To: design team
Subject: kick-off, self-driving UV-C disinfection robot

Hospitals want rooms disinfected between patients without tying up cleaning staff. We will build a mobile robot that drives itself to each point in a room, irradiates it, moves on and returns to its dock. Plan for 400 a year. It is a premium product: safety and uptime come before cost.

Disinfection
- At least 25 W/m² of UV-C in every direction, 1 m away and 1.2 m above the floor.
- UV goes out when a person approaches from any side.
- The UV source is protected while parked, and cannot light while protected.
- Hospital technicians replace worn UV sources on site, without disturbing the navigation sensors.

Driving
- At most 650 mm wide, 850 mm long, 2.0 m high and 135 kg.
- Turns round within a 1 m circle.
- At least 0.6 m/s; 1:12 ramps and 8 mm door sills.
- Sees obstacles all round.
- Stays upright on a level floor under a 120 N push at 1.5 m height, from any side.

Power
- Rated 24 V and 1,860 W; two hours' operation per charge at that power.
- Recharges within eight hours on our existing dock, which couples without contacts from a floor pad under the robot's front and gives up to 30 A.
- Also accepts our backup charger, which has an SB50 plug.

Handling and environment
- Emergency stops within reach from front and rear, each taking a 250 N push.
- The charging inlet takes 100 N from the plug.
- Dry indoor floors, wiped with disinfectant, never hosed: IP10.

Processes and suppliers are open.

## Design

**How much light, and what it costs in battery**

The irradiance sets almost everything else. I take amalgam lamps, which turn roughly 30 % of their power into UV-C. Eight lamps of 180 W give 1,440 × 0.3 = 432 W, and spread over a sphere of 1 m radius that is 432 / 12.6 = 34 W/m². Four lamps would give 17 W/m² and miss the 25. A one-sided bank on a turntable would need fewer lamps, but it lights only one direction at a time.

So eight lamps stand in a ring of 126 mm radius round a mast, each with a polished aluminium trough behind it. The mast is an extruded octagon, 150 mm across flats and 1,007 mm long: one flat per trough, and room for cables inside. Bending doesn't size it. A 120 N push at 1.5 m puts about 103 N m on its foot, a few MPa in a 2.5 mm wall.

The lamps take 1,440 of the 1,860 W; the rest covers conversion losses, computer, sensors and driving. Four 24 V, 45 Ah packs hold 4,320 Wh, or 2.32 h. Three would give 1.74 h. Each pack has 63 cells of 5 Ah, seven in series and nine abreast. Lying across the 88 × 240 × 150 mm case, they take about 70 × 210 × 137 mm of it. With nearly empty packs and both drives at their rating, the bus carries 107 A, so its leads are 35 mm² on bolted studs.

**Turning on the spot without losing grip on a ramp**

Two driven wheels with castors turn about the middle of their axle. With that axle at mid-length, the 550 × 750 mm base sweeps a circle of 0.89 m. Driven wheels near the tail, 250 mm further back, would sweep 1.27 m and fail.

A mid axle needs castors at both ends, and six wheels on a rigid chassis don't all touch. At the foot of a 1:12 ramp the driven wheels would hang 10.5 mm clear. Sprung wheels would follow, but they lose force just as they drop. I put each gearmotor and its front castor on one rocker instead, pivoting 90 mm ahead of the axle. At 4° of travel a driven wheel can drop 11.5 mm below the line of the castors. The rubber buffers that end this travel sit above the shaft.

With the castors trailing, the rocker's levers are 90 and 135 mm, so the driven wheel gets 60 % of the rocker's load. With the gearmotors' own weight right on the axle line, I estimate 47 % of the weight on the driven wheels.

Both rockers turn on one 20 mm ground shaft, which also lines up its two blocks before they are dowelled down. The rockers are milled from 24 mm aluminium, with pivot and gearbox seats bored in one set-up so that the axes stay parallel.

Torque: on the ramp 124 kg needs 101 N plus about 24 N of rolling drag, or 4.7 N m per wheel. The 8 mm sill is harder. The 75 mm front castors carry about 342 N and need 0.785 of that as push, 268 N, or 10.1 N m per wheel. The motor's 0.64 N m through 30:1 at 85 % gives 16 N m. Each wheel carries 286 N, 44 mm outside the outer output bearing. With 16 mm between bearings, the outer one sees 286 × 60 / 16 = 1.07 kN, which a 20 × 42 × 12 bearing, rated 5 kN static, takes easily. A spring-applied brake on each motor holds the robot when power is cut.

**Keeping 124 kg upright**

Two packs lie on the 8 mm floor plate and two on the deck above. The 8 mm aluminium plate carries the running gear, and its edge is the visible bumper line. Folded steel walls join it to the deck. The tower stands on four posts in line with the upper frame's side walls. These are notched under the posts to clear their screws, so the 4 mm shelf carries each post about 20 mm from the notch's end.

**Seeing all round**

Two 270° safety scanners at opposite corners look through an open slot, 49 mm high, between skirt and housing. One scanner on top would miss feet and bed frames. The head above the lamps has a forward depth camera, a second camera looking down, and five person sensors facing all sides.

Two contactors in series feed the inverter, which supplies the ballasts. A stop button, a person sensor, a scanner, the fitted lamp cover or a lost heartbeat opens both. The stops also cut drive torque and apply the brakes.

**Skin and sheet at 400 a year**

Nearly all structure is laser-cut sheet, folded where it has to be stiff: no tools, and pressed-in nuts where a spanner can't reach. The shells are 3 mm ASA, the cap polycarbonate, thermoformed over raised tools. Injection tools of this size would not pay back at 400 sets. The process asks for draft, so every wall leans at least 3.2°. A one-piece housing would have to be lifted over the lamps, so I split it into two flanks and two centre strips that come off outward. Skirts and housing are held at the foot by small moulded lugs bonded inside; at 22 per robot, 8,800 a year, those do earn a mould.

The stop buttons sit in the strips. Under the front one, two 5 × 20 mm ABS ribs carry a blow to the deck and collar. As a 200 mm beam loaded in the middle, 250 × 200 / 4 = 12,500 N mm over two ribs makes 19 MPa, about half of what ABS takes. The rear ribs stand wider apart, because they also close the air duct round the filter.

Some 330 W of losses, at 10 K of warming, need 98 m³/h. Two 120 mm fans of 135 m³/h each draw air in through the filter, and it leaves by slots in both flanks.

**Wires, assembly, service**

Mains stays between inverter and ballasts; lamp leads are PTFE-insulated and sleeved. Head cables run down inside the mast. Most low-current leads end on one control board behind the frame, and the longest looms are tied down on their way.

The rockers are built on the bench, then bolted to the floor plate. Walls, lower packs, deck, frame, electrics and tower follow. The packs are plugged in with the isolator off, and the shells go on after wiring. Only cap and cover come after the lamps: each lamp goes sideways into two lined forks, then down into its socket. To change one, the cap comes off and its three person sensors are unplugged; the lamp lifts 16 mm and comes out. The cameras stay put.

**Check against the brief**

Three changes named below are not in the model yet: it still has the front stop button at 466 mm, and it lacks the two glides under the floor plate's front edge and the crossbar under the rear stop button.

- Size: 550 × 750 × 1,780 mm of 650 × 850 × 2,000 mm, met. Mass: 124 of 135 kg, met. Turning circle: 0.89 of 1 m, met.
- Irradiance: 34 W/m² by estimate against 25; reflector losses, shadowing and lamp ageing may take 27 % together. They are to be tested; if they take more, it needs stronger lamps.
- Speed: 10 rad/s × 75 mm = 0.75 m/s against 0.6, met.
- Ramp: 11.5 mm of drop against 10.5 mm, met on new tyres, with only 1 mm spare. Wear uses that up, so a wear limit has to be set or the buffers' gap widened.
- Sill: torque is enough, but the tyres need a friction of about 0.5. To be tested, above all on damp vinyl; if they slip, the treads need a grippier compound.
- Two hours: I keep 5 % of charge so the brakes can still be released by hand, which leaves 4,104 / 1,860 = 2.2 h with new packs, met. Below 91 % of their capacity they miss it, so their life has to be worked out and a replacement limit set. Packs of 40 Ah would save some 4 kg, but leave 3,648 / 1,860 = 1.96 h and miss narrowly.
- Recharge: 180 Ah / 30 A = 6 h, or 7.5 h while the electronics draw 6 A, plus taper. Eight hours isn't shown until the taper is measured; if it runs over, the robot must sleep on the dock. The receiver sits in the floor plate at the front. The SB50 inlet is at the rear, met.
- Push: missed from behind. In the worst case, castors turned inward, the tipping line passes about 180 mm from the centre of mass: 1,216 × 0.18 / 1.5 = 146 N, enough for a steady push. The rockers have a price here: a forward push of some 75 N already lifts the rear castors until the buffers catch the body. 120 N may then swing it on over the front castors, so before release it needs two fixed glides under the floor plate's front edge, to catch it further out. Their height over sills, ramps and the dock's pad has to be worked out, and so has the strength of that edge, which hangs on narrow webs beside the castor openings.
- Stop buttons: rear within reach at about 630 mm, front missed, since at 466 mm it is reached only by stooping. In an emergency that is too low: before release it must move up onto the collar, to at least the 600 mm of ISO 13850. Its seat on the cone, the room for its contacts among the lamp leads and its ribs have to be worked out anew. Push: front met by the estimate above, at its present height. Rear doubtful, since the skin spans 127 mm between its ribs: 250 × 127 / 4 = 7,900 N mm on a strip as wide, less the hole, makes 50 MPa, about all that ASA takes. It needs a crossbar there, and then the test.
- Charging inlet: 100 N acts 58 mm outside the nearer stay, on a 2 mm steel wing. Two holes leave 60 mm of its height there: 5,800 / 40 = 145 MPa. The stay itself sees 160 × 14.5 / 14.4 = 161 MPa. Both are below the 235 MPa yield, met.
- Person and obstacle detection: all sides are covered on paper; to be tested.
- Lamp protection: a padded cover, with a sensor that blocks the lamps, met. Lamp change: met.
- IP10: the 49 mm slot has a steel wall behind it, and the larger opening for the rear buttons is backed by their panel, met. How paint and plastics stand the disinfectant and the lamps' UV-C is to be tested.
- Cost: not costed.

One more weak spot: reaching the lower packs means taking off the rear skirt, rear strip and rear waist wall. I chose that for the low weight, but it costs uptime and stays open: the job has to be timed, and the hospitals asked.

design.py (build123d, millimetres) builds the pieces and their assembly, and ends with product, the parts list, where each made piece names the folder of its shop programs. Its other words: bodies: what moves as one, the first standing still; joins: how the copies of a body hold; joints: a tree, each at 0 in the pose drawn; stops: copies that meet at the end of a range; couples: gears, screws, belts and cables; rolls: how it runs on the floor; order: each copy with the way it comes from, and how far; show: about six seconds of the product at work; along: threaded on before the wire is fixed; yearly: how many are made in a year; spec: the ratings, loads, sizes and flows of such a product; drives: what moves each axis; unit: two parts of one bought reducer or screw; harnesses: wires and cables with their ends, holds and runs, cut to length. Part 1 of 4:

FILE: design.py
import functools
import math

from build123d import *


# Self-driving UV-C disinfection robot. It faces -y; its left side is +x.
MIN_Z = (Align.CENTER, Align.CENTER, Align.MIN)
MAX_Z = (Align.CENTER, Align.CENTER, Align.MAX)
UP, DOWN, LEFT, RIGHT, FRONT, REAR = (0, 0, 1), (0, 0, -1), (1, 0, 0), (-1, 0, 0), (0, -1, 0), (0, 1, 0)
SIDES = (1, -1)  # left, right
CLEAR = {3: 3.4, 4: 4.5, 5: 5.5, 6: 6.6, 8: 9}  # ISO 273 clearance holes
PITCH = {3: 0.5, 4: 0.7, 5: 0.8, 6: 1, 8: 1.25}  # ISO 261 coarse threads
CLINCH = {4: 5.4, 5: 6.4, 6: 8.7}  # holes for self-clinching nuts
LEAD_IN = 0.5

# Envelope and levels
LENGTH, WIDTH, HEIGHT = 750, 550, 1780
FLOOR_Z, FLOOR_T = 32, 8
FLOOR_TOP = FLOOR_Z + FLOOR_T
SKIRT_TOP = 166
HOUSING_Z = 215
DECK_Z, DECK_T = 216, 6
DECK_TOP = DECK_Z + DECK_T
COLLAR_Z = 642
CAP_Z = 1645
TOWER_Y = 45

# Skin. An outline in plan: half width, front, rear, front arc, front corners, rear arc, rear corners
SHELL, SEAM, LEAN_ANGLE = 3, 2, 3.2
LEAN = math.tan(math.radians(LEAN_ANGLE))
FLOOR_PLAN = (WIDTH / 2, LENGTH / 2, LENGTH / 2, 1400, 140, 3000, 36)
SKIRT_INSET, SKIRT_EDGE, SKIRT_SEAM_Y, SKIRT_SEAM = 1.5, 12, -180, 1
HOUSING_PLAN = (266, 366, 368, 1200, 155, 3000, 30)
ROOF = [(-400, 409), (-306, 466), (-165, 534), (-15, 586), (145, 619), (300, 632), (400, 634)]  # y, z along the middle
ROOF_CROWN, ROOF_SPAN, ROOF_EDGE = 13, 300, 10
COLLAR_R, COLLAR_ANGLE, COLLAR_EDGE, COLLAR_DEPTH = 162, 27, 6, 135
COLLAR_BORE_R, COLLAR_SCREW_R = 142, 149.5
STRIP_HALF = 75
STOP_Y = (-306, 275)
PANEL_HOLE = 22.3  # IEC 60947-5-1
VENT, VENT_Z, VENT_PITCH, VENT_COUNT = (100, 6), 367, 15, 16
OUTLET, OUTLET_X, OUTLET_Z, OUTLET_COUNT = (64, 6), 178, 502, 12
HATCH, HATCH_Z = (122, 84), 536
CHARGE_X, CHARGE_Z, CHARGE_HOLE = 110, 540, 44
SEAL_W, SEAL_T, SEAL_SQUEEZE = 12, 1.5, 0.4
FILTER = (125, 250, 10)
GLUE_LINE = 0.1
FRONT_RIB_X, REAR_RIB_X, RIB_T, RIB_D = 25, 66, 5, 20
SILL_HALF, SILL_GAP, SILL_SCREW_Y = 100, 0.4, 84
LUG_W, LUG_D, LUG_H, LUG_SCREW, LUG_WALL, LUG_BOSS = 30, 20, 18, 12, 2.5, (10, 9)

# Scanner slot: the waist's outer face in plan; the second wall is the first one turned about WAIST_Y
WAIST, WAIST_Y, WAIST_T = [(-206, -170), (-104, -272), (208, -272), (208, 197)], 15, 1.5
WAIST_Z = SKIRT_TOP + 1
WAIST_SCREWS = [(-60, -260), (170, -260), (196, -40), (196, 140)]
LIGHT_Z, LIGHT_START_X, LIGHT_END_Y, LIGHT_LEAD_Y = 175, -96, 190, 175
DIFFUSER = [(0, -7.5), (5, -7.5), (8, -4.5), (8, 4.5), (5, 7.5), (0, 7.5), (0, 5.5), (4.2, 5.5), (6, 3.7), (6, -3.7), (4.2, -5.5), (0, -5.5)]
DIFFUSER_FRONT, DIFFUSER_SIDE = 304, 462
SCANNERS = [(-178, -270, -45), (205, 295, 135)]  # x, y, heading
SCANNER_HOOD_R, SCANNER_EARS = 42, [(-53, 35), (53, 35)]

# Running gear
WHEEL_R, WHEEL_W, WHEEL_X, TREAD_T = 75, 40, 228, 8
WELL_X = WHEEL_X + WHEEL_W / 2 + 4
WHEEL_WEB, RIM_T, WHEEL_PCD = 8, 6, 56
HUB_X, HUB_L, HUB_D, HUB_FLANGE, HUB_WASHER = 200, 36, 36, (72, 10), (30, 4)
AXLE_D, KEY_W, KEY_L, KEYWAY_TO = 20, 6, 28, 12.8  # DIN 6885 key
PIVOT_Y, PIVOT_D, BUSH_D, BUSH_FLANGE, ROCK = -90, 20, 23, 1.5, 4
ARM_X, ARM_T, ARM_BOSS_R, ARM_EYE_R, ARM_NOSE_H = 182, 24, 44, 24, 21
GEARBOX_NOSE, GEARBOX_PCD, GEAR_RATIO = 52, 66, 30
BUFFER_AT, BUFFER_SLEEVE, BUFFER_D, BUFFER_HOLE, BUFFER_EAR = 58, 18, 24, 32.1, 26  # above the shaft
MOTOR_WELL_X, MOTOR_WELL_W = (24, 181), 72
BLOCK_T, BLOCK_H, BLOCK_W, BLOCK_SCREWS, END_PLAY = 24, 108, 64, (-20, 20), 0.2
DOWEL_D, DOWEL_L, DOWEL_SEAT, DRIVER_HOLE = 6, 16, 10, 10
BLOCK_X = ARM_X - ARM_T / 2 - BUSH_FLANGE - END_PLAY - BLOCK_T / 2
CLIP_X = ARM_X + ARM_T / 2 + BUSH_FLANGE + 1
SHAFT_HALF, GROOVE_D, GROOVE_W = 201, 19, 1.3  # DIN 471 groove
CASTOR_Y, CASTOR_ROOM = 255, 72
CASTOR_D, CASTOR_W, CASTOR_H, CASTOR_TRAIL, CASTOR_HOLES, CASTOR_PLATE_T = 75, 25, 100, 30, (61.5, 51.5), 2.5
PAD, PAD_SCREW = (76, 86, 10), 16
BRIDGE_W, BRIDGE_T, BRIDGE_HALF, BRIDGE_FOOT, BRIDGE_SCREWS = 76, 4, 74, 104, (50, 188)

# Chassis and upper frame
STEEL = 3
WALL_X, WALL_HALF, FLANGE_X, BOLT_X = 116, 228, 143, 133
WALL_SCREW_Y, DECK_SCREW_Y, FRAME_SCREW_Y = (-170, -60, 60, 170), (-212, -125, 212), (-35, 35, 125)
CROSS_Y, CROSS_Z, CROSS_SCREW_Y, CROSS_SCREW_Z = -173, (110, 206), -191, (125, 190)
DECK_WINDOW, DECK_WINDOW_Y, LEAD_HOLE, DECK_LEAD_HOLES = (160, 186), 33, 25, [(170, 175), (-170, -145)]
FRAME_Y, FRAME_TOP, SHELF_T, SHELF_SCREW = (-60, 150), 520, 4, 88
SHELF_WINDOW = (130, 90)
BULKHEAD_SCREW_Y, BULKHEAD_SCREW_Z, BULKHEAD_HOLE = 133, (250, 370, 490), (62, 483)
HAND_WINDOW, HAND_WINDOW_Z = (160, 70), 280
TRAY_Y, TRAY_TOP, TRAY_SCREW_Y, TRAY_SCREW_Z = (-30, 90), 333, (-10, 70), 314
PANEL_Y, PANEL_T, PANEL_HALF, PANEL_TOP, PANEL_SCREWS = 330, 2, 75, 582, [(-50, 314), (50, 314)]
STAY_X, STAY_W, STAY_SCREW_Y, STAY_SCREW_Z = 52, 16, 135, 533
FAN_Z, FAN_S, FAN_T, FAN_P, FAN_BORE = (305, 430), 120, 25, 105, 115.6
GRILLE_SLOT, GRILLE_PITCH = 7, 10
BUTTON_X, BUTTON_Z, CHARGE_SCREW, WING_X, WING_Z = (-45, -15, 15, 45), 562, 30, 132, 498  # power, start, reset, brake release
ISOLATOR_Z, ISOLATOR_L, ISOLATOR_STUD, ISOLATOR_PIN = 520, 40, 12, 17

# Electrical units
BATTERY, BATTERY_X, BATTERY_Y, PEG_Y = (88, 240, 150), 48.5, (168, -190), 50
BATTERY_PAD, PAD_ROOM = (160, 70, 5), 3.5  # the foam is squeezed by 30 %
STRAP_W, STRAP_T, STRAP_FOOT, STRAP_SCREWS = 100, 2, 113, (208, 56)
CLAMP_SCREW_Y, CLAMP_SCREW_Z, GUIDE_X = [BATTERY_Y[0] + s * STRAP_SCREWS[1] / 2 for s in SIDES], 155, 97
RECEIVER, RECEIVER_Y, RECEIVER_SCREWS = (168, 118), -262, (120, 140)
DRIVER_Z, DRIVER_SCREWS = 160, (196, 64)
INVERTER, INVERTER_AT, INVERTER_SCREWS = (88, 180, 240), (188, -145), (50, 200)
BALLAST, BALLAST_Z, BALLAST_Y, BALLAST_SCREW = (80, 230, 55), 372, (3, 87), 122
CONTACTOR_X, CONTACTOR_Y, CONTACTOR_H, CONTACTOR_EAR, CONTACTOR_STUD, LINK_T = 68, (60, 0), 55, 32, 12, 3
COMPUTER, COMPUTER_AT = (55, 120, 130), (-180, 250)
ROUTER, ROUTER_AT = (40, 90, 110), (-104, 262)
SAFETY, SAFETY_AT = (45, 90, 110), (100, 262)
RESISTOR_AT, RESISTOR_SCREWS = (5, 462), [(20, 10.7), (-20, -10.7)]
POWER_BOARD, POWER_BOARD_AT, POWER_BOARD_HOLES = (130, 110), (-42, 30), (120, 100)
CONTROL_BOARD, CONTROL_BOARD_Z, CONTROL_BOARD_HOLES = (190, 120), 400, (90, 110)
BOARD_T, STANDOFF_H = 1.6, 10
DECK_EARTHS, FLOOR_EARTH, TOWER_EARTH = [(225, 30), (228, 165), (-232, 30)], (190, 110), (-90, 37)
# Power board: net, fuse and working amps of each branch; the rear row, then the front row
BRANCH_X, BRANCH_Y, FUSE_Y = (-40, -16, 8, 32), 49, 25
BRANCH_PLACES = [(x, side) for side in SIDES for x in BRANCH_X]
BRANCHES = [("PACK2", 35, 27), ("+24V", 7.5, 6), ("BACKUP", 30, 20), ("PACK1", 35, 27), ("PACK3", 35, 27), ("DRIVES", 25, 20), ("DOCK", 40, 30), ("PACK4", 35, 27)]
LARGEST_ATO = 30  # amps; larger fuses are MAXI blades (ISO 8820-3 type E) in 50 A holders
FUSED_WIRE = {40: "AWG8 silicone", 35: "AWG8 silicone", 30: "AWG10 silicone", 25: "AWG10 silicone"}
POWER_STUDS, STUD_W, STUD_SEAT = {"BUS": (52, 18), "GND": (52, -18), "BAT": (-4, 0)}, 13, 6
STUD_PINS, STUD_PIN_HOLE = [(2.54 * (k % 4 - 1.5), 2.54 * (k // 4 - 1.5)) for k in range(16)], 1.6
PERSONS, FIELDS = [f"PERSON{k + 1}" for k in range(5)], [f"FIELD{k + 1}" for k in range(4)]
SPEEDS = ["LEFT_A", "LEFT_B", "RIGHT_A", "RIGHT_B"]
# Control board: the place of each socket (Mini-Fit for the supply, Micro-Fit for the rest), and its nets from pin 1
CONTROL_PLUGS = {
    "supply": (30, -53, ["+24V", "GND"]),
    "computer": (72, 42, ["PC24", "A", "GND", "B"]), "router": (52, 42, ["AUX24", "GND"]),
    "front scanner": (72, -42, ["SAFE24", "FRONT1", "GND", "FRONT2", *FIELDS]), "rear scanner": (-72, -42, ["SAFE24", "REAR1", "GND", "REAR2", *FIELDS]),
    "front stop": (32, 42, ["TEST1", "TEST2", "MID1", "MID2"]), "rear stop": (10, 42, ["MID1", "MID2", "STOP1", "STOP2"]),
    "persons": (2, 22, [net for person in PERSONS for net in ("SENS24", person, "GND")]), "cover": (-12, 42, ["SENS24", "UNCOVERED", "GND"]),
    "buttons": (-36, 42, ["POWER", "START", "RESET", "PUSH", "GND", "GND", "SENS24", "PUSH24"]),
    "coils": (-8, -42, ["RUN1", "GND", "TEST1", "OPEN1", "RUN2", "GND", "OPEN1", "OPEN2"]),
    "drives": (-31, -42, ["STO1", "STO2", "AUX24", "GND", "A", "B", *SPEEDS]), "brakes": (-22, 2, ["BRAKES", "GND", "BRAKES", "GND"]),
    "left light": (-52, -42, ["AUX24", "RED", "GREEN", "BLUE"]), "right light": (52, -42, ["AUX24", "RED", "GREEN", "BLUE"]),
    "lower fan": (12, -42, ["AUX24", "FANS"]), "upper fan": (-60, 42, ["AUX24", "FANS"]),
    "left lamps": (-80, 22, ["LIT1", "GND", "LIT2", "GND", "SENS24", "INVERT"]), "right lamps": (82, 22, ["LIT3", "GND", "LIT4", "GND"]),
    "packs": (4, 2, ["A", "B"]),
    "safety in": (-44, 22, ["SAFE24", "GND", "TEST1", "TEST2", "STOP1", "STOP2", "RESET", "PUSH", "OPEN2", "UNCOVERED", "BEAT", "FRONT1", "FRONT2", "REAR1", "REAR2", *PERSONS]),
    "safety out": (-54, 2, ["RUN1", "RUN2", "STO1", "STO2", "LIFT", "GND", "A", "B", *FIELDS, *SPEEDS]),
}

# Tower
LAMPS, LAMP_R, SLEEVE_D, CLIP_Z = 8, 126, 28, 863
LAMP_ANGLES = [360 / LAMPS * k for k in range(LAMPS)]
BETWEEN = [a + 180 / LAMPS for a in LAMP_ANGLES]
FOOT_R, FOOT_T, CABLE_HOLE, SOCKET_HOLE, SOCKET_EAR = 156, 8, 40, 30, 24
FOOT_TOP = COLLAR_Z - SHELL
FOOT_Z = FOOT_TOP - FOOT_T
LAMP_Z, LAMP_CAP, SOCKET_NOSE, BOOT_LIP, BOOT_GRIP, LAMP_LIFT = 644, 14, 26, 6, 0.7, 16
POST_R, POST_D, POST_ANGLES, POST_THREAD = 130, 22, [BETWEEN[k] for k in (0, 3, 4, 7)], 20
POST_L = FOOT_Z - FRAME_TOP - SHELF_T
HEAD_Z, HEAD_T, HEAD_R = 1646, 5, 147
FORK_D, FORK_MOUTH, LINER_BORE, LINER_MOUTH = 32, 31, 28.2, 27.4  # the open seats of a lamp
HEAD_TOP = HEAD_Z + HEAD_T
LAMP_L = HEAD_TOP + 4 - LAMP_Z
MAST_AF, MAST_WALL, MAST_PORT_R, MAST_THREAD = 150, 2.5, 70, 22
MAST_RIB = (10, 4.5)
MAST_L = HEAD_Z - FOOT_TOP
REFLECTOR, REFLECTOR_T = [(108, -42), (MAST_AF / 2, -16), (MAST_AF / 2, 16), (108, 42)], 0.8
CLIP_T, CLIP_DROP, CLIP_PRONG = 3, 18, 12
REFLECTOR_SCREW_Z = (25, MAST_L - 25)
CLIP_SCREW_Z = CLIP_Z - CLIP_DROP - FOOT_TOP

# Cap, about the tower's axis
CAP_R, CAP_EDGE = 151.5, 8
CAP_LUG_ANGLES = BETWEEN[:4]
RECESS_Y, RECESS_R, RECESS_Z, CEILING_ANGLE, SILL_ANGLE = -110, 210, (1702, 1733), 33, 15
BEZEL_HALF, BEZEL_WALL, BEZEL_BOSS_X = 124, 2.5, 58
WINDOW_HALF, WINDOW_MIDDLE, WINDOW_END, WINDOW_CORNER = 119, (1694, 1753), (1700, 1738), 10
EYE_Z, EYES = 1717, [(-18, 0, 16), (2, 0, 7), (16, 0, 8), (16, 9, 4), (16, -9, 4)]  # x, height, diameter
DOWN_SLOT, DOWN_SLOT_Z = (56, 8), 1744
PIR_X, PIR_D = 88, 22
SIDE_PIR_ANGLES, SIDE_PIR_Z, SENSOR_HOLE = (0, 90, 180), 1706, 12.3
BRACKET_Y, BRACKET_T, BRACKET_KNEE, BRACKET_TAB, BRACKET_SCREWS = -77, 2, 1737, 55, [(-53, -60), (53, -60)]
CAMERA_SCREW, DOWN_CAMERA_AT = 22.5, 46

# Protective cover
COVER_R, COVER_TOP, COVER_T, RIM_H, RIM_BORE_R, RIM_SPIGOT, COVER_GAP = 174, 1660, 1.5, 12, 153, 12, 2
COVER_SKIRT = 10
COVER_SENSOR_R, COVER_SENSOR_ANGLE, COVER_SENSOR_L = 130, BETWEEN[1], 24

# Plugs: width, height (0 if round) and depth of their sockets
SOCKETS = {"XT90": (21, 10, 10), "MR60": (19, 8, 8), "SB50": (35.5, 16, 15), "RJ45": (13.5, 13, 13), "USB-A": (16, 8, 12), "USB-C": (12, 6.5, 6.5),
           **{f"Micro-Fit 2x{n}": (3 * n + 0.9, 6.9, 6) for n in range(1, 11)},
           "Mini-Fit 2x2": (9.6, 9.6, 9), "pluggable 5.08 3": (15.3, 15, 8), "JST PH 3": (7.8, 4.5, 5), "JST PH 4": (9.8, 4.5, 5), "JST GH 4": (6.3, 4.2, 4),
           "M12 4": (12, 0, 9), "M12 8": (12, 0, 9)}
# The sockets of each bought unit, in its own frame: plug, mouth, way out, row
PORTS = {
    "Battery": {"out": ("SB50", (0, -68, BATTERY[2] + 6), UP, LEFT), "data": ("Micro-Fit 2x2", (0, -100, BATTERY[2]), UP, LEFT)},
    "Charge receiver": {"out": ("XT90", (0, RECEIVER[1] / 2, 24), REAR, LEFT)},
    "Motor stator": {"phases": ("MR60", (0, 40, -88), REAR, UP)},
    "Brake": {"coil": ("Micro-Fit 2x1", (0, 35, -130), REAR, UP)},
    "Encoder": {"out": ("Micro-Fit 2x4", (0, 30, -150), REAR, LEFT)},
    "Motor driver": {**{f"phases{s}": ("MR60", (-s * 76, 24, 30), UP, LEFT) for s in SIDES},
                     **{f"encoder{s}": ("Micro-Fit 2x4", (-s * 24, 10, 30), UP, LEFT) for s in SIDES},
                     "supply": ("XT90", (60, -22, 30), UP, LEFT), "control": ("Micro-Fit 2x5", (-60, -22, 30), UP, LEFT)},
    "Scanner": {"io": ("M12 8", (-16, 36, 46), UP, LEFT), "data": ("M12 4", (16, 36, 46), UP, LEFT)},
    "Inverter": {"left": ("pluggable 5.08 3", (30, INVERTER[1] / 2, 160), REAR, LEFT), "right": ("pluggable 5.08 3", (28, 70, INVERTER[2]), UP, REAR),
                 "remote": ("Micro-Fit 2x1", (14, INVERTER[1] / 2, 210), REAR, LEFT)},
    "Ballast": {**{f"mains{s}": ("pluggable 5.08 3", (s * 14, -80, BALLAST[2]), UP, LEFT) for s in SIDES},
                **{f"lamp{s}": ("Mini-Fit 2x2", (s * 24, BALLAST[1] / 2, 43), REAR, LEFT) for s in SIDES}, "monitor": ("Micro-Fit 2x1", (0, 40, BALLAST[2]), UP, LEFT)},
    "Contactor": {"coil": ("Micro-Fit 2x2", (17, 0, CONTACTOR_H - 3), UP, REAR)},
    "Computer": {"supply": ("Micro-Fit 2x2", (10, -45, COMPUTER[2]), UP, LEFT), "usb1": ("USB-A", (10, -15, COMPUTER[2]), UP, LEFT),
                 "usb2": ("USB-A", (10, 10, COMPUTER[2]), UP, LEFT), "lan": ("RJ45", (10, 42, COMPUTER[2]), UP, LEFT)},
    "Router": {"lan1": ("RJ45", (-6, -32, ROUTER[2]), UP, LEFT), "supply": ("Micro-Fit 2x1", (8, -12, ROUTER[2]), UP, LEFT),
               "lan2": ("RJ45", (-6, 10, ROUTER[2]), UP, LEFT), "lan3": ("RJ45", (-6, 32, ROUTER[2]), UP, LEFT)},
    "Depth camera": {"usb": ("USB-C", (0, 0, 0), DOWN, LEFT)},
    "Floor camera": {"usb": ("JST GH 4", (32, 0, 6), LEFT, REAR)},
    "Person sensor": {"out": ("JST PH 3", (0, 0, -12), DOWN, LEFT)},
    "Side sensor": {"out": ("JST PH 3", (0, 0, -16), DOWN, LEFT)},
    "Cover sensor": {"out": ("JST PH 3", (0, 0, -COVER_SENSOR_L), DOWN, LEFT)},
    "Safety controller": {"safety in": ("Micro-Fit 2x10", (0, 25, SAFETY[2]), UP, LEFT), "safety out": ("Micro-Fit 2x8", (0, -5, SAFETY[2]), UP, LEFT)},
    "Stop contacts": {"out": ("Micro-Fit 2x2", (0, 0, -47), DOWN, LEFT)},
    "LED strip": {"in": ("JST PH 4", (WAIST[2][0] - 6, LIGHT_LEAD_Y, LIGHT_Z), RIGHT, REAR)},
}


# ---------------------------------------------------------------- shared features
def polar(r, angle, z=0, y=0):
    return (r * math.cos(math.radians(angle)), y + r * math.sin(math.radians(angle)), z)


def grid(pitch, x=0, y=0):
    """The four corners of a hole pattern."""
    return [(x + a * pitch[0] / 2, y + b * pitch[1] / 2) for a in SIDES for b in SIDES]


def facing(at, way, x_dir=None):
    """A place whose z points that way."""
    return (Plane(at, x_dir, way) if x_dir else Plane(at, z_dir=way)).location


def holes(points, d, way=UP, length=20):
    """Holes through the wall at each point, in the part that is being built."""
    with Locations(*[facing(at, way) for at in points]):
        Cylinder(d / 2, length, mode=Mode.SUBTRACT)


def circles(points, d):
    """Holes in the sketch that is being drawn."""
    with Locations(*[tuple(at)[:2] for at in points]):
        Circle(d / 2, mode=Mode.SUBTRACT)


def tapped(points, way, d, depth):
    """Blind tapped holes, with the tap drill three pitches deeper."""
    with Locations(*[facing(at, way) for at in points]):
        Cylinder(d / 2, depth, align=MIN_Z, mode=Mode.SUBTRACT)
        Cylinder(round(d - PITCH[d] + 0.01, 1) / 2, depth + 3 * PITCH[d], align=MIN_Z, mode=Mode.SUBTRACT)


def block(x, y, z, mode=Mode.ADD):
    """A box between two limits on each axis."""
    with Locations((sum(x) / 2, sum(y) / 2, sum(z) / 2)):
        Box(abs(x[1] - x[0]), abs(y[1] - y[0]), abs(z[1] - z[0]), mode=mode)


def disc(d, z0, z1, mode=Mode.ADD):
    """A cylinder on the z axis."""
    with Locations((0, 0, z0)):
        Cylinder(d / 2, z1 - z0, align=MIN_Z, mode=mode)


def sockets(unit):
    """The sockets of a bought unit."""
    for plug, at, out, row in PORTS[unit].values():
        wide, high, deep = SOCKETS[plug]
        with Locations(facing(at, out, row)):
            if high:
                Box(wide + 0.4, high + 0.4, deep, align=MAX_Z, mode=Mode.SUBTRACT)
                Box(wide - 2.5, 1.5, deep, align=MAX_Z)  # its contacts
            else:
                Cylinder(wide / 2, deep, align=MAX_Z, mode=Mode.SUBTRACT)
                Cylinder(wide / 3, deep, align=MAX_Z)


def beside(points, t):
    """The line that runs t to the left of a line of straights."""
    path = [Vector(*p) for p in points]
    lefts = [Vector(0, 0, 1).cross((b - a).normalized()) for a, b in zip(path, path[1:])]
    return [p + (a + b) * (t / (1 + a.dot(b))) for p, a, b in zip(path, lefts[:1] + lefts, lefts + lefts[-1:])]


def folded(points, t):
    """The section of bent sheet: the metal lies left of the line, and each inside radius is one thickness."""
    near, far = [Vector(*p) for p in points], beside(points, t)
    with BuildSketch() as section:
        Polygon(*near, *far[::-1], align=None)
        for k in range(1, len(near) - 1):
            turns_left = (near[k] - near[k - 1]).cross(near[k + 1] - near[k]).Z > 0
            for corner, outside in ((near[k], turns_left), (far[k], not turns_left)):
                fillet(section.vertices().sort_by_distance(corner)[0], 2 * t if outside else t)
    return section.sketch


def bend(plane, points, t, start, end):
    """Adds bent sheet of that section, from start to end along the plane's normal."""
    extrude(plane.offset(start) * folded(points, t), end - start, dir=plane.z_dir)


def plan(sizes, inset=0, lean=0):
    """An outline in plan: bowed ends, straight sides, round corners. Lean moves the walls in and keeps the corners' radii."""
    half, front, rear, front_arc, front_r, rear_arc, rear_r = sizes
    with BuildSketch() as outline:
        Rectangle(2 * (half - inset - lean), 2 * LENGTH)
        with Locations((0, front_arc - front)):
            Circle(front_arc - inset - lean, mode=Mode.INTERSECT)
        with Locations((0, rear - rear_arc)):
            Circle(rear_arc - inset - lean, mode=Mode.INTERSECT)
        fillet(outline.vertices().group_by(Axis.Y)[-1], rear_r - inset)
        fillet(outline.vertices().group_by(Axis.Y)[0], front_r - inset)
    return outline.sketch


def on_wall(sizes, inset, z, wall, along):
    """A place on the inside of a shell's wall, with y pointing inward."""
    half, front, rear, front_arc, _, rear_arc, _ = sizes
    if wall in SIDES:
        return Location((wall * (half - inset), along, z), (0, 0, 90 * wall))
    arc, reach, turn = (front_arc, front, 0) if wall == "front" else (rear_arc, rear, 180)
    return Rot(0, 0, turn) * Pos(0, arc - reach, z) * Rot(0, 0, math.degrees(math.asin(along / arc))) * Pos(0, inset - arc, 0)


def on_cap(angle, z):
    """A place on the cap's outer wall, which is formed up to 0.5 thicker, with z pointing outward."""
    return facing(polar(CAP_R + 0.5 - LEAN * (z - CAP_Z), angle, z), polar(1, angle, LEAN), polar(1, angle + 90))


@functools.cache
def roof_plane(y):
    """The plane that touches the roof on its middle line."""
    line = Edge.make_spline([Vector(0, *p) for p in ROOF])
    low, high = 0, 1
    for _ in range(30):
        middle = (low + high) / 2
        low, high = (middle, high) if (line @ middle).Y < y else (low, middle)
    return Plane(line @ low, LEFT, Vector(LEFT).cross(line % low))


def spots(places, points):
    """Points of a piece, at each of its places."""
    return [(place * Pos(*point)).position for place in places for point in points]


SKIRT_LUGS = [on_wall(FLOOR_PLAN, SKIRT_INSET + SHELL, FLOOR_TOP, *at) for at in
              (("front", 50), ("front", -50), (1, -205), (-1, -205), (1, -140), (-1, -140), (1, 140), (-1, 140), ("rear", 90), ("rear", -90),
               *[(s, end * SILL_SCREW_Y) for s in SIDES for end in SIDES])]
HOUSING_LUGS = [on_wall(HOUSING_PLAN, SHELL + GLUE_LINE + LEAN * (DECK_TOP - HOUSING_Z), DECK_TOP, *at) for at in
                (("front", 100), (1, 116), ("rear", -112), ("front", -100), (-1, 116), ("rear", 112), ("front", 0), ("rear", 0))]
CAP_LUG_R = CAP_R - SHELL - LEAN * (HEAD_TOP - CAP_Z)
CHARGE_PORT = on_wall(HOUSING_PLAN, LEAN * (CHARGE_Z - HOUSING_Z), CHARGE_Z, "rear", -CHARGE_X) * Rot(90 - LEAN_ANGLE, 0, 0)
SIDE_PIRS = [on_cap(a, SIDE_PIR_Z) for a in SIDE_PIR_ANGLES]
RESISTOR = facing((WALL_X, *RESISTOR_AT), RIGHT, REAR)
WAISTS = [Pos(0, 0, 0), Location((0, 2 * WAIST_Y, 0), (0, 0, 180))]
PACK_GUIDES = grid((2 * GUIDE_X, 2 * PEG_Y), 0, BATTERY_Y[0])
SCANNER_PLACES = [Location((x, y, DECK_TOP), (0, 0, heading)) for x, y, heading in SCANNERS]
DOWN_CAMERA = Pos(0, BRACKET_Y, BRACKET_KNEE) * Rot(180 - CEILING_ANGLE, 0, 0) * Pos(0, DOWN_CAMERA_AT, 0)


def pegs(y):
    """The two screw heads that keep a pair of packs apart."""
    return [(0, y + s * PEG_Y) for s in SIDES]


def end_feet(size, x=0, y=0):
    """The screws in the two feet of an upright case."""
    return [(x, y + s * (size[1] / 2 + 8)) for s in SIDES]


# ---------------------------------------------------------------- skin
@functools.cache
def skirt_body(wall=0):
    """The skirt as one solid, run on below its rim; with a wall, the room inside it."""
    with BuildPart() as body:
        for z in (FLOOR_TOP - 10 - wall, SKIRT_TOP - wall):
            with BuildSketch(Plane.XY.offset(z)):
                add(plan(FLOOR_PLAN, SKIRT_INSET + wall, LEAN * (z - FLOOR_TOP)))
        loft(ruled=True)
        fillet(body.edges().group_by(Axis.Z)[-1], SKIRT_EDGE - wall)
    return body.part


def skirt_opening():
    """The opening in the skirt's ledge, just inside the waist."""
    (x0, y0), (x1, y1), (x2, _), _ = WAIST
    half = [(4 - x2, y0 + 4), (x1 + 2, y1 + 4), (x2 - 4, y1 + 4)]
    with BuildSketch() as opening:
        Polygon(*half, *[(-x, 2 * WAIST_Y - y) for x, y in half], align=None)
        fillet(opening.vertices(), 8)
    return opening.sketch


def skirt_half(y):
    with BuildPart() as skirt:
        add(skirt_body())
        add(skirt_body(SHELL), mode=Mode.SUBTRACT)
        extrude(Plane.XY.offset(SKIRT_TOP) * skirt_opening(), 2 * SHELL, both=True, mode=Mode.SUBTRACT)
        block((-WIDTH, WIDTH), y, (FLOOR_TOP + SKIRT_SEAM / 2, HOUSING_Z), Mode.INTERSECT)
    return skirt.part


def make_front_skirt():
    return skirt_half((-LENGTH, SKIRT_SEAM_Y - SKIRT_SEAM / 2))


def make_rear_skirt():
    return skirt_half((SKIRT_SEAM_Y + SKIRT_SEAM / 2, LENGTH))


@functools.cache
def housing_body(wall=0):
    """The housing as one solid, run on below its rim; with a wall, the room inside it."""
    with BuildPart() as sky:
        for x, drop in ((-ROOF_SPAN, ROOF_CROWN), (0, 0), (ROOF_SPAN, ROOF_CROWN)):
            with BuildSketch(Plane.YZ.offset(x)):
                with BuildLine():
                    points = [(p.Y, p.Z - drop) for p in (roof_plane(y).offset(-wall).origin for y, z in ROOF)]
                    Spline(*points)
                    Polyline(points[-1], (points[-1][0], 2 * COLLAR_Z), (points[0][0], 2 * COLLAR_Z), points[0])
                make_face()
        loft()
    with BuildPart() as collar:
        slope = math.tan(math.radians(COLLAR_ANGLE))
        top_r = COLLAR_R + wall * (slope - math.hypot(1, slope))
        with Locations((0, TOWER_Y, COLLAR_Z - wall)):
            Cone(top_r + COLLAR_DEPTH * slope, top_r, COLLAR_DEPTH, align=MAX_Z, rotation=(0, 0, 90))
        fillet(collar.edges().group_by(Axis.Z)[-1], COLLAR_EDGE - wall)
    with BuildPart() as body:
        for z in (HOUSING_Z - 30, COLLAR_Z + 10):
            with BuildSketch(Plane.XY.offset(z)):
                add(plan(HOUSING_PLAN, wall, LEAN * (z - HOUSING_Z)))
        loft(ruled=True)
        add(sky.part, mode=Mode.SUBTRACT)
        fillet(body.faces().sort_by(Axis.Z)[-1].edges(), ROOF_EDGE - wall)
        add(collar.part)
    return body.part


@functools.cache
def housing_shell():
    """The whole housing, from which its four panels are cut."""
    with BuildPart() as shell:
        add(housing_body())
        block((-WIDTH, WIDTH), (-LENGTH, LENGTH), (0, HOUSING_Z), Mode.SUBTRACT)
        add(housing_body(SHELL), mode=Mode.SUBTRACT)
        holes([(0, TOWER_Y, COLLAR_Z)], 2 * COLLAR_BORE_R)
        holes([polar(COLLAR_SCREW_R, a, COLLAR_Z, TOWER_Y) for a in BETWEEN], CLEAR[5])  # M4, with room for a formed panel
    return shell.part


def outlets(side):
    """The slots in a flank's rear wall, through which the warm air leaves; seen along y."""
    with BuildSketch() as slots:
        with Locations((side * OUTLET_X, OUTLET_Z)):
            with GridLocations(0, VENT_PITCH, 1, OUTLET_COUNT):
                SlotOverall(*OUTLET)
    return slots.sketch


def flank(side):
    with BuildPart() as panel:
        add(housing_shell())
        block((side * (STRIP_HALF + SEAM / 2), side * WIDTH), (-LENGTH, LENGTH), (0, CAP_Z), Mode.INTERSECT)
        extrude(Plane.XZ.offset(-STOP_Y[1]) * outlets(side), LENGTH, dir=REAR, mode=Mode.SUBTRACT)
        if side > 0:
            holes([CHARGE_PORT.position], CHARGE_HOLE, REAR)
    return panel.part


def seam_seal(side, end):
    """A T profile, stuck under a flank's edge: the strip squeezes its stem in the seam, and lands on its free half."""
    x, y = side * STRIP_HALF, (TOWER_Y, end * LENGTH)
    with BuildPart() as stem:
        add(housing_body(1))
        block((x - side * (SEAM / 2 + SEAL_SQUEEZE), x + side * SEAM / 2), y, (DECK_TOP + 1, FOOT_TOP), Mode.INTERSECT)
    with BuildPart() as seal:
        add(housing_body(SHELL + GLUE_LINE / 2))
        block((x - SEAL_W / 2, x + SEAL_W / 2), y, (DECK_TOP + 1, FOOT_TOP), Mode.INTERSECT)
        add(stem.part)
        add(housing_body(SHELL + SEAL_T), mode=Mode.SUBTRACT)
        holes([(0, TOWER_Y, FOOT_TOP)], 2 * FOOT_R + 1)
    return seal.part


def make_left_flank():
    return flank(1)


def make_right_flank():
    return flank(-1)


def make_front_strip():
    seat = roof_plane(STOP_Y[0])
    with BuildPart() as strip:
        add(housing_shell())
        block((SEAM / 2 - STRIP_HALF, STRIP_HALF - SEAM / 2), (-LENGTH, TOWER_Y), (0, CAP_Z), Mode.INTERSECT)
        holes([seat.origin], PANEL_HOLE, seat.z_dir)
    return strip.part


def rear_openings():
    """Air slots and the opening for the buttons, seen along y."""
    with BuildSketch() as openings:
        with Locations((0, VENT_Z)):
            with GridLocations(0, VENT_PITCH, 1, VENT_COUNT):
                SlotOverall(*VENT)
        with Locations((0, HATCH_Z)):
            RectangleRounded(*HATCH, 10)
    return openings.sketch


def make_rear_strip():
    seat = roof_plane(STOP_Y[1])
    with BuildPart() as strip:
        add(housing_shell())
        block((SEAM / 2 - STRIP_HALF, STRIP_HALF - SEAM / 2), (TOWER_Y, LENGTH), (0, CAP_Z), Mode.INTERSECT)
        holes([seat.origin], PANEL_HOLE, seat.z_dir)
        extrude(Plane.XZ * rear_openings(), LENGTH, dir=REAR, mode=Mode.SUBTRACT)
    return strip.part


def under_skin(x, y, z, way):
    """Where a line in the outer plane of a rib at x comes to the glue line under the housing, as (y, z)."""
    line = Axis((x + RIB_T / 2, y, z), way)
    at = max((hit for hit, _ in housing_body(SHELL).find_intersection_points(line)), key=line.direction.dot) - line.direction * 2 * GLUE_LINE
    return Vector(at.Y, at.Z)


def make_front_rib():
    """Bonded on edge inside the front strip: it leads a blow on the stop button to the deck and the collar. x to the rear, y up."""
    wall = [under_skin(FRONT_RIB_X, 0, z, FRONT) for z in (DECK_TOP + 0.5, 425)]
    roof = [under_skin(FRONT_RIB_X, -343 + 42 * k, DECK_TOP, UP) for k in range(5)]
    collar = [under_skin(FRONT_RIB_X, 0, z, FRONT) for z in (545, 585, 625)]
    crease = Vector(collar[0].X, roof[-1].Y)
    inner = beside([wall[0], roof[0], crease, collar[-1]], -RIB_D)
    with BuildPart() as rib:
        with BuildSketch():
            with BuildLine():
                Polyline(collar[-1], *inner[:0:-1], wall[0] + (RIB_D, 0), *wall, roof[0])
                for arc in (roof[:3], roof[2:], collar):
                    ThreePointArc(*arc)
                Polyline(roof[-1], crease, collar[0])
            make_face()
        extrude(amount=RIB_T, dir=UP)
    return rib.part


def make_rear_rib():
    """The same for the rear strip; the two also close the air duct between the fans and the slots."""
    wall = [under_skin(REAR_RIB_X, 0, z, REAR) for z in (DECK_TOP + 0.5, 618)]
    roof = [under_skin(REAR_RIB_X, y, DECK_TOP, UP) for y in (205, 270, 332)]
    edge = PANEL_Y + 1.5
    with BuildPart() as rib:
        with BuildSketch():
            with BuildLine():
                Polyline(roof[0], roof[0] - (0, RIB_D / 2), (edge, PANEL_TOP + 10), (edge, wall[0].Y), *wall, roof[-1])
                ThreePointArc(*roof)
            make_face()
        extrude(amount=RIB_T, dir=UP)
    return rib.part


def lug(wall_r=None):
    """A foot that is bonded inside a shell and takes a brass insert. Its back leans as the shell does."""
    draft = math.tan(math.radians(1))
    back, far = 3.4, wall_r or 0
    plate = [(0, 0), (LUG_D, 0), (LUG_D, LUG_WALL), (back, LUG_WALL), (back - draft * LUG_H, LUG_H), (LEAN * LUG_H, LUG_H)]
    with BuildPart() as foot:
        with BuildSketch(Plane.YZ):
            Polygon(*plate, align=None)
        if wall_r:
            revolve(axis=Axis((0, far, 0), UP))
        else:
            extrude(amount=LUG_W, both=True)
        with BuildSketch(Plane.XZ):
            Trapezoid(LUG_W, LUG_H + 1, 88, align=(Align.CENTER, Align.MIN))
        extrude(amount=2 * LUG_D, both=True, mode=Mode.INTERSECT)
        block((-LUG_W, LUG_W), (-1, LUG_D), (0, LUG_H), Mode.INTERSECT)
        with Locations((0, LUG_SCREW, 0)):
            Cone(LUG_BOSS[0] / 2 + draft * LUG_BOSS[1], LUG_BOSS[0] / 2, LUG_BOSS[1], align=MIN_Z)
        for s in SIDES:  # gussets
            for z, thick, reach in ((LUG_WALL - 1, 2, LUG_D - 3), (LUG_H - 4, 1.5, 2.5)):
                with BuildSketch(Plane.XY.offset(z)):
                    with Locations((s * (LUG_W / 2 - 5), 2)):
                        Rectangle(thick, reach, align=(Align.CENTER, Align.MIN))
            loft(ruled=True)
        with Locations((0, LUG_SCREW, 0)):
            Cone(2.55, 2.45, LUG_BOSS[1], align=MIN_Z, mode=Mode.SUBTRACT)  # the 5 mm hole of an M4 heat-set insert
    return foot.part


def make_shell_lug():
    return lug()


def make_cap_lug():
    return lug(CAP_LUG_R)


def make_waist_wall():
    (_, _), (x1, y1), (x2, _), (_, y3) = WAIST
    flange = 22
    with BuildPart() as wall:
        bend(Plane.XY, WAIST, WAIST_T, WAIST_Z, DECK_Z - 3 * WAIST_T)
        bend(Plane.YZ, [(y1 + flange, DECK_Z), (y1, DECK_Z), (y1, WAIST_Z)], WAIST_T, x1 + 14, x2 - 26)
        bend(Plane.XZ, [(x2, WAIST_Z), (x2, DECK_Z), (x2 - flange, DECK_Z)], WAIST_T, -y3, -y1 - 26)
        holes([(x, y, DECK_Z) for x, y in WAIST_SCREWS], CLEAR[4])
        with BuildSketch(Plane((x2, LIGHT_LEAD_Y - 3, LIGHT_Z), REAR, RIGHT)):  # for the socket of the light strip
            RectangleRounded(22, 8, 1)
        extrude(amount=WAIST_T, mode=Mode.SUBTRACT)
    return wall.part


def diffuser(length):
    with BuildPart() as channel:
        with BuildSketch():
            Polygon(*DIFFUSER, align=None)
        extrude(amount=length)
    return channel.part


def make_end_diffuser():
    return diffuser(DIFFUSER_FRONT)


def make_side_diffuser():
    return diffuser(DIFFUSER_SIDE)


@functools.cache
def cap_body(wall=0, below=0):
    """The cap as one solid; with a wall, the room inside it."""
    tall = HEIGHT - wall - CAP_Z
    with BuildPart() as body:
        with Locations((0, 0, CAP_Z - below)):
            Cone(CAP_R - wall + LEAN * below, CAP_R - wall - LEAN * tall, tall + below, align=MIN_Z, rotation=(0, 0, 90))
        fillet(body.edges().group_by(Axis.Z)[-1], CAP_EDGE - wall)
    return body.part


def cap_window():
    """The mouth of the sensor recess, seen along y."""
    with BuildSketch() as window:
        with BuildLine():
            for middle, end in zip(WINDOW_MIDDLE, WINDOW_END):
                ThreePointArc((-WINDOW_HALF, end), (0, middle), (WINDOW_HALF, end))
            for s in SIDES:
                Line(*[(s * WINDOW_HALF, z) for z in WINDOW_END])
        make_face()
        fillet(window.vertices(), WINDOW_CORNER)
    return window.sketch


def make_cap():
    with BuildPart() as cap:
        add(cap_body())
        add(cap_body(SHELL, 10), mode=Mode.SUBTRACT)
        extrude(Plane.XZ * cap_window(), 2 * CAP_R, dir=FRONT, mode=Mode.SUBTRACT)
        with Locations(*SIDE_PIRS):
            Cylinder(SENSOR_HOLE / 2, 4 * SHELL, mode=Mode.SUBTRACT)
    return cap.part


@functools.cache
def recess(wall=0):
    """The bowed groove across the cap's front, with a sloping sill and ceiling; with a wall, its back."""
    low, high = RECESS_Z
    out = 80
    line = [(RECESS_R + out, low - out * math.tan(math.radians(SILL_ANGLE))), (RECESS_R, low), (RECESS_R, high), (RECESS_R + out, high + out * math.tan(math.radians(CEILING_ANGLE)))]
    centre = (0, RECESS_Y + RECESS_R, 0)
    with BuildPart() as groove:
        with BuildSketch(Plane(centre, LEFT, FRONT)):
            Polygon(*beside(line, wall)[::-1], align=None)
        revolve(axis=Axis(centre, UP))
    return groove.part


def make_sensor_bezel():
    with BuildPart() as bezel:
        add(recess(BEZEL_WALL))
        bosses = [facing((s * BEZEL_BOSS_X, BRACKET_Y, EYE_Z), FRONT) for s in SIDES]
        with Locations(*bosses):
            Cone(3, 3.3, 28, align=MIN_Z)
        add(recess(), mode=Mode.SUBTRACT)
        add(cap_body(SHELL + 0.4), mode=Mode.INTERSECT)
        block((-BEZEL_HALF, BEZEL_HALF), (-CAP_R, 0), (CAP_Z, HEIGHT), Mode.INTERSECT)
        with Locations(*bosses):
            Cone(1.2, 1.1, 9, align=MIN_Z, mode=Mode.SUBTRACT)
        with BuildSketch(Plane.XZ):
            for x, rise, d in EYES + [(s * PIR_X, 0, PIR_D + 1) for s in SIDES]:
                with Locations((x, EYE_Z + rise)):
                    Circle(d / 2)
        extrude(amount=CAP_R, mode=Mode.SUBTRACT)
        for y, grow in ((RECESS_Y + 5, 0.5), (RECESS_Y - 35, -0.5)):
            with BuildSketch(Plane.XZ.offset(-y)):
                with Locations((0, DOWN_SLOT_Z)):
                    SlotOverall(DOWN_SLOT[0] + grow, DOWN_SLOT[1] + grow)
        loft(ruled=True, mode=Mode.SUBTRACT)
    return bezel.part


def make_cover_sleeve():
    """A rolled sheet whose two edges meet at the rear."""
    with BuildPart() as sleeve:
        with BuildSketch(Plane.XZ.rotated((0, 0, 90 + COVER_GAP / 2))):
            with Locations((COVER_R, 0)):
                Rectangle(COVER_T, COVER_TOP - COLLAR_Z - 2 * RIM_H, align=(Align.MAX, Align.MIN))
        revolve(axis=Axis.Z, revolution_arc=360 - COVER_GAP)
    return sleeve.part


def make_cover_rim():
    """The padded upper edge of the cover, parted at the rear like the sleeve."""
    inner = COVER_R - COVER_T - 0.05
    with BuildPart() as rim:
        with BuildSketch(Plane.XZ.rotated((0, 0, 90 + COVER_GAP / 2))) as section:
            Polygon((RIM_BORE_R + 1, -RIM_SPIGOT), (inner, -RIM_SPIGOT), (inner, 0), (COVER_R, 0), (COVER_R, RIM_H), (RIM_BORE_R + 0.5, RIM_H), (RIM_BORE_R, 0), align=None)
            fillet(section.vertices().sort_by_distance((COVER_R, RIM_H))[0], RIM_H - 1)
        revolve(axis=Axis.Z, revolution_arc=360 - COVER_GAP)
    return rim.part


def make_cover_foot():
    """The padded lower edge. Its skirt lies on the collar's cone, and keeps the cover centred and off the lamps."""
    inner, cone, low = COVER_R - COVER_T - 0.05, COLLAR_R + 0.5, -RIM_H - COVER_SKIRT
    with BuildPart() as rim:
        with BuildSketch(Plane.XZ.rotated((0, 0, 90 + COVER_GAP / 2))) as section:
            Polygon((RIM_BORE_R + 1, RIM_SPIGOT), (RIM_BORE_R, 0), (RIM_BORE_R + 0.5, -RIM_H), (cone, -RIM_H), (cone + COVER_SKIRT * math.tan(math.radians(COLLAR_ANGLE)), low),
                    (COVER_R - 0.5, low), (COVER_R, 0), (inner, 0), (inner, RIM_SPIGOT), align=None)
            fillet(section.vertices().sort_by_distance((COVER_R, low))[0], 4)
        revolve(axis=Axis.Z, revolution_arc=360 - COVER_GAP)
    return rim.part


# ---------------------------------------------------------------- chassis
def make_floor_plate():
    """Its edge is the bright band under the skirt."""
    with BuildPart() as plate:
        with BuildSketch(Plane.XY.offset(FLOOR_Z)):
            add(plan(FLOOR_PLAN))
            circles(grid((2 * ARM_X, 2 * CASTOR_Y)), 2 * CASTOR_ROOM)
            inner, outer = ARM_X - ARM_T / 2 - 2, WIDTH / 2
            for s in SIDES:  # room for wheel, rocker and motor
                with Locations((s * (inner + outer) / 2, 0)):
                    RectangleRounded(outer - inner, 2 * WHEEL_R + 20, 8, mode=Mode.SUBTRACT)
                with Locations((s * WIDTH / 2, 0)):  # seat of the sill
                    Rectangle(WIDTH - 2 * WELL_X, 2 * SILL_HALF, mode=Mode.SUBTRACT)
                with Locations((s * sum(MOTOR_WELL_X) / 2, 0)):
                    RectangleRounded(MOTOR_WELL_X[1] - MOTOR_WELL_X[0], MOTOR_WELL_W, 8, mode=Mode.SUBTRACT)
            with Locations((0, RECEIVER_Y)):
                RectangleRounded(RECEIVER[0] + 2, RECEIVER[1] + 2, 11, mode=Mode.SUBTRACT)
            circles(grid(RECEIVER_SCREWS, 0, RECEIVER_Y) + PACK_GUIDES + pegs(BATTERY_Y[0]) + [FLOOR_EARTH], 5)
            circles([(s * BOLT_X, y) for s in SIDES for y in WALL_SCREW_Y], 6)
            circles([at for s in SIDES for at in grid(BRIDGE_SCREWS, s * ARM_X, CASTOR_Y)], 6)
            circles([(s * BLOCK_X, PIVOT_Y + y) for s in SIDES for y in BLOCK_SCREWS], CLEAR[8])
            circles([(s * BLOCK_X, PIVOT_Y) for s in SIDES], DOWEL_D + 0.1)
            circles(spots(HOUSING_LUGS, [(0, LUG_SCREW)]), DRIVER_HOLE)
            circles(spots(SKIRT_LUGS, [(0, LUG_SCREW)]), CLEAR[4])
        extrude(amount=FLOOR_T)
    return plate.part


def make_sill():
    """The length of the bright band beside a drive wheel. Without it the wheel slides off sideways."""
    with BuildPart() as sill:
        with BuildSketch(Plane.XY.offset(FLOOR_Z)):
            with Locations((WIDTH / 2, 0)):
                Rectangle(WIDTH / 2 - WELL_X - SILL_GAP, 2 * (SILL_HALF - SILL_GAP), align=(Align.MAX, Align.CENTER))
            circles(spots(SKIRT_LUGS, [(0, LUG_SCREW)]), CLEAR[4])
        extrude(amount=FLOOR_T)
    return sill.part


def make_chassis_wall():
    with BuildPart() as wall:
        bend(Plane.XZ, [(FLANGE_X, DECK_Z), (WALL_X, DECK_Z), (WALL_X, FLOOR_TOP), (FLANGE_X, FLOOR_TOP)], STEEL, -WALL_HALF, WALL_HALF)
        with BuildSketch(Plane.YZ):
            with Locations((0, FLOOR_TOP)):  # motor arch
                RectangleRounded(90, 164, 20)
            with Locations(*[(s * WALL_HALF, FLOOR_TOP) for s in SIDES]):  # castor recesses
                RectangleRounded(86, 136, 15)
            with Locations(*[(s * PIVOT_Y, FLOOR_TOP) for s in SIDES]):  # the wall is lowered over the rocker shaft
                RectangleRounded(PIVOT_D + 4, 2 * (WHEEL_R - FLOOR_TOP) + PIVOT_D + 4, 11)
        extrude(amount=WIDTH, mode=Mode.SUBTRACT)
        holes([(WALL_X, s * y, CLAMP_SCREW_Z) for s in SIDES for y in CLAMP_SCREW_Y], CLEAR[5], LEFT)
        holes([(WALL_X, s * CROSS_SCREW_Y, z) for s in SIDES for z in CROSS_SCREW_Z], CLEAR[5], LEFT)
        holes([(BOLT_X, y, FLOOR_TOP) for y in WALL_SCREW_Y], CLEAR[6])
        holes([(BOLT_X, y, DECK_Z) for y in WALL_SCREW_Y], DRIVER_HOLE)
        holes([(BOLT_X, y, DECK_Z) for y in DECK_SCREW_Y + FRAME_SCREW_Y], CLINCH[6])
    return wall.part


def cross_wall(y, z):
    """A wall across the robot, with a flange forward on each side."""
    bend(Plane.XY, [(WALL_X, y - 30), (WALL_X, y), (-WALL_X, y), (-WALL_X, y - 30)], STEEL, *z)


def make_cross_member():
    with BuildPart() as member:
        cross_wall(CROSS_Y, CROSS_Z)
        holes([(s * WALL_X, CROSS_SCREW_Y, z) for s in SIDES for z in CROSS_SCREW_Z], CLINCH[5], LEFT)
        holes([(x, CROSS_Y, z) for x, z in grid(DRIVER_SCREWS, 0, DRIVER_Z)], CLINCH[4], REAR)
    return member.part


def make_castor_bridge():
    half = [(BRIDGE_HALF, CASTOR_H), (BRIDGE_HALF, FLOOR_TOP), (BRIDGE_FOOT, FLOOR_TOP)]
    with BuildPart() as bridge:
        bend(Plane.YZ, [(-y, z) for y, z in half[::-1]] + half, BRIDGE_T, -BRIDGE_W / 2, BRIDGE_W / 2)
        holes([(x, y, CASTOR_H) for x, y in grid(CASTOR_HOLES[::-1])], CLEAR[8])
        holes([(x, y, FLOOR_TOP) for x, y in grid(BRIDGE_SCREWS)], CLEAR[6])
    return bridge.part

def make_pivot_block():
    """About the rocker shaft: x to the rear, y up."""
    seat = FLOOR_TOP - WHEEL_R
    with BuildPart() as pillow:
        with BuildSketch() as side:
            with Locations((0, seat)):
                Rectangle(BLOCK_W, BLOCK_H, align=(Align.CENTER, Align.MIN))
            fillet(side.vertices().group_by(Axis.Y)[-1], 16)
        extrude(amount=BLOCK_T / 2, both=True)
        Hole(PIVOT_D / 2)
        chamfer(pillow.edges(Select.LAST).filter_by(GeomType.CIRCLE), LEAD_IN)
        holes([(0, BUFFER_AT, 0)], 8, UP, BLOCK_T)
        holes([(-BLOCK_W / 2, 0, 0)], 6, LEFT, BLOCK_W)  # set screw
        with Locations(facing((0, seat + DOWEL_SEAT + 1, 0), REAR)):
            Cylinder(DOWEL_D / 2, DOWEL_SEAT + 1, align=MAX_Z, mode=Mode.SUBTRACT)
            Cone(DOWEL_D / 2, 0, 0.3 * DOWEL_D, align=MIN_Z, mode=Mode.SUBTRACT)
        tapped([(x, seat, 0) for x in BLOCK_SCREWS], REAR, 8, 20)
    return pillow.part


def rocker_outline():
    """About the rocker shaft: x to the rear, y up."""
    reach, under = -PIVOT_Y, CASTOR_H + PAD[2] - WHEEL_R
    tip = -CASTOR_Y - PIVOT_Y - PAD_SCREW - 14
    touch = 90 + math.degrees(math.asin((ARM_BOSS_R - ARM_EYE_R) / reach))
    boss, eye = polar(ARM_BOSS_R, touch), polar(ARM_EYE_R, touch)
    heel = Vector(eye[0], -eye[1]) + Vector(polar(12, 270 - touch))
    top, nose, slope = BUFFER_AT + BUFFER_EAR, under + ARM_NOSE_H, 30
    back = Vector(reach, 0) + Vector(polar(ARM_BOSS_R, 90 - slope))
    ear = [(back.X - (top - back.Y) / math.tan(math.radians(slope)), top), (-20, top), (nose - top - 20, nose)]
    with BuildSketch() as outline:
        with BuildLine():
            ThreePointArc((reach + boss[0], -boss[1]), (reach + ARM_BOSS_R, 0), back)
            Polyline(back, *ear, (tip, nose), (tip, under), (-62, under), heel, (reach + boss[0], -boss[1]))
        make_face()
        fillet(outline.vertices().filter_by(lambda v: tip + 1 < v.X < reach / 2), 22)
        fillet(outline.vertices().group_by(Axis.X)[0], 3)
    return outline.sketch


def make_rocker():
    with BuildPart() as arm:
        extrude(rocker_outline(), ARM_T / 2, both=True)
        for x, d in ((0, BUSH_D), (-PIVOT_Y, GEARBOX_NOSE)):
            with Locations((x, 0)):
                Hole(d / 2)
            chamfer(arm.edges(Select.LAST).filter_by(GeomType.CIRCLE), LEAD_IN)
        holes([(0, BUFFER_AT, 0)], BUFFER_HOLE, UP, ARM_T)
        with Locations((-PIVOT_Y, 0)):
            with PolarLocations(GEARBOX_PCD / 2, 4, 45):
                Hole(CLEAR[5] / 2)
        holes([(-CASTOR_Y - PIVOT_Y + s * PAD_SCREW, 0, 0) for s in SIDES], CLEAR[8], REAR, 2 * CASTOR_H)
    return arm.part


def make_castor_pad():
    with BuildPart() as pad:
        with BuildSketch():
            RectangleRounded(*PAD[:2], 8)
            circles(grid(CASTOR_HOLES[::-1]) + [(0, s * PAD_SCREW) for s in SIDES], 8)
        extrude(amount=PAD[2])
    return pad.part


def make_pivot_shaft():
    with BuildPart() as shaft:
        disc(PIVOT_D - 0.04, -SHAFT_HALF, SHAFT_HALF)
        chamfer(shaft.edges().filter_by(GeomType.CIRCLE), 1)
        with BuildSketch(Plane.XZ):
            with Locations(*[(GROOVE_D / 2, s * (CLIP_X + GROOVE_W / 2)) for s in SIDES]):
                Rectangle(2, GROOVE_W, align=(Align.MIN, Align.CENTER))
        revolve(axis=Axis.Z, mode=Mode.SUBTRACT)
    return shaft.part


def make_wheel_hub():
    seat = WHEEL_X - WHEEL_WEB / 2 - HUB_X
    with BuildPart() as hub:
        disc(HUB_D - 0.04, 0, HUB_L)
        Hole(AXLE_D / 2)
        chamfer(hub.edges().filter_by(GeomType.CIRCLE), LEAD_IN)
        with BuildSketch(Plane.XY.offset(seat)):
            Circle(HUB_FLANGE[0] / 2)
            Circle(HUB_D / 2 - 1, mode=Mode.SUBTRACT)
            circles([polar(WHEEL_PCD / 2, 45 + 90 * k) for k in range(4)], 6)
        extrude(amount=-HUB_FLANGE[1])
        block((0, KEYWAY_TO), (-KEY_W / 2, KEY_W / 2), (0, HUB_L), Mode.SUBTRACT)
    return hub.part


def make_hub_washer():
    with BuildPart() as washer:
        disc(HUB_WASHER[0], 0, HUB_WASHER[1])
        Hole(CLEAR[6] / 2)
    return washer.part


def make_wheel_rim():
    outer = WHEEL_R - TREAD_T
    with BuildPart() as rim:
        disc(2 * outer, -WHEEL_W / 2, WHEEL_W / 2)
        disc(2 * (outer - RIM_T), WHEEL_WEB / 2, WHEEL_W, Mode.SUBTRACT)
        disc(2 * (outer - RIM_T), -WHEEL_W, -WHEEL_WEB / 2, Mode.SUBTRACT)
        fillet(rim.edges().filter_by(GeomType.CIRCLE).filter_by_position(Axis.Z, -WHEEL_WEB, WHEEL_WEB), 4)
        Hole(HUB_D / 2)
        chamfer(rim.edges(Select.LAST).filter_by(GeomType.CIRCLE), LEAD_IN)
        with PolarLocations(WHEEL_PCD / 2, 4, 45):
            Hole(CLEAR[6] / 2)
    return rim.part


def make_wheel_tread():
    with BuildPart() as tread:
        disc(2 * WHEEL_R, -WHEEL_W / 2, WHEEL_W / 2)
        fillet(tread.edges().filter_by(GeomType.CIRCLE), 5)
        Hole(WHEEL_R - TREAD_T)
    return tread.part


def make_battery_strap():
    """Holds the upper packs down, sideways and endways."""
    wide, end, top = BATTERY_X + BATTERY[0] / 2 + 0.5, BATTERY[1] / 2 + 0.5, BATTERY[2] + PAD_ROOM
    with BuildPart() as strap:
        bend(Plane.XZ, [(-STRAP_FOOT, 0), (-wide, 0), (-wide, top), (wide, top), (wide, 0), (STRAP_FOOT, 0)], STRAP_T, -STRAP_W / 2, STRAP_W / 2)
        bend(Plane.YZ, [(-end, top - 25), (-end, top), (end, top), (end, top - 25)], STRAP_T, -16, 16)
        holes([(x, y, 0) for x, y in grid(STRAP_SCREWS)], CLEAR[5])
    return strap.part


def make_pack_clamp():
    """Holds the lower packs. Its screws are undone from the sides; with the rear waist wall off, it slides out rearward with them."""
    end, top, low = BATTERY[1] / 2 + 0.5, BATTERY[2] + PAD_ROOM, CLAMP_SCREW_Z - FLOOR_TOP - 12
    with BuildPart() as clamp:
        bend(Plane.XZ, [(WALL_X, low), (WALL_X, top + STEEL), (-WALL_X, top + STEEL), (-WALL_X, low)], STEEL, -STRAP_W / 2, STRAP_W / 2)
        bend(Plane.YZ, [(-end, top - 25), (-end, top), (end, top), (end, top - 25)], STEEL, -16, 16)
        holes([(s * WALL_X, y - BATTERY_Y[0], CLAMP_SCREW_Z - FLOOR_TOP) for s in SIDES for y in CLAMP_SCREW_Y], CLINCH[5], LEFT)
    return clamp.part


def make_battery_pad():
    with BuildPart() as pad:
        with BuildSketch():
            RectangleRounded(*BATTERY_PAD[:2], 5)
        extrude(amount=BATTERY_PAD[2])
    return pad.part


def make_deck():
    with BuildPart() as deck:
        with BuildSketch(Plane.XY.offset(DECK_Z)):
            add(plan(HOUSING_PLAN, SHELL + 2))
            with Locations((0, DECK_WINDOW_Y)):
                RectangleRounded(*DECK_WINDOW, 20, mode=Mode.SUBTRACT)
            circles(SCANNERS, 2 * SCANNER_HOOD_R + 2)
            circles(DECK_LEAD_HOLES, LEAD_HOLE)
            circles([(s * BOLT_X, y) for s in SIDES for y in DECK_SCREW_Y + FRAME_SCREW_Y], CLEAR[6])
            circles(spots(HOUSING_LUGS, [(0, LUG_SCREW)]), CLEAR[4])
            circles(spots(SCANNER_PLACES, SCANNER_EARS) + grid(STRAP_SCREWS, 0, BATTERY_Y[1]) + grid(INVERTER_SCREWS, *INVERTER_AT), 5)
            circles(PANEL_SCREWS + DECK_EARTHS + pegs(BATTERY_Y[1]), 5)
            circles(spots(WAISTS, WAIST_SCREWS) + end_feet(COMPUTER, *COMPUTER_AT) + end_feet(ROUTER, *ROUTER_AT) + end_feet(SAFETY, *SAFETY_AT), 4)
        extrude(amount=DECK_T)
    return deck.part
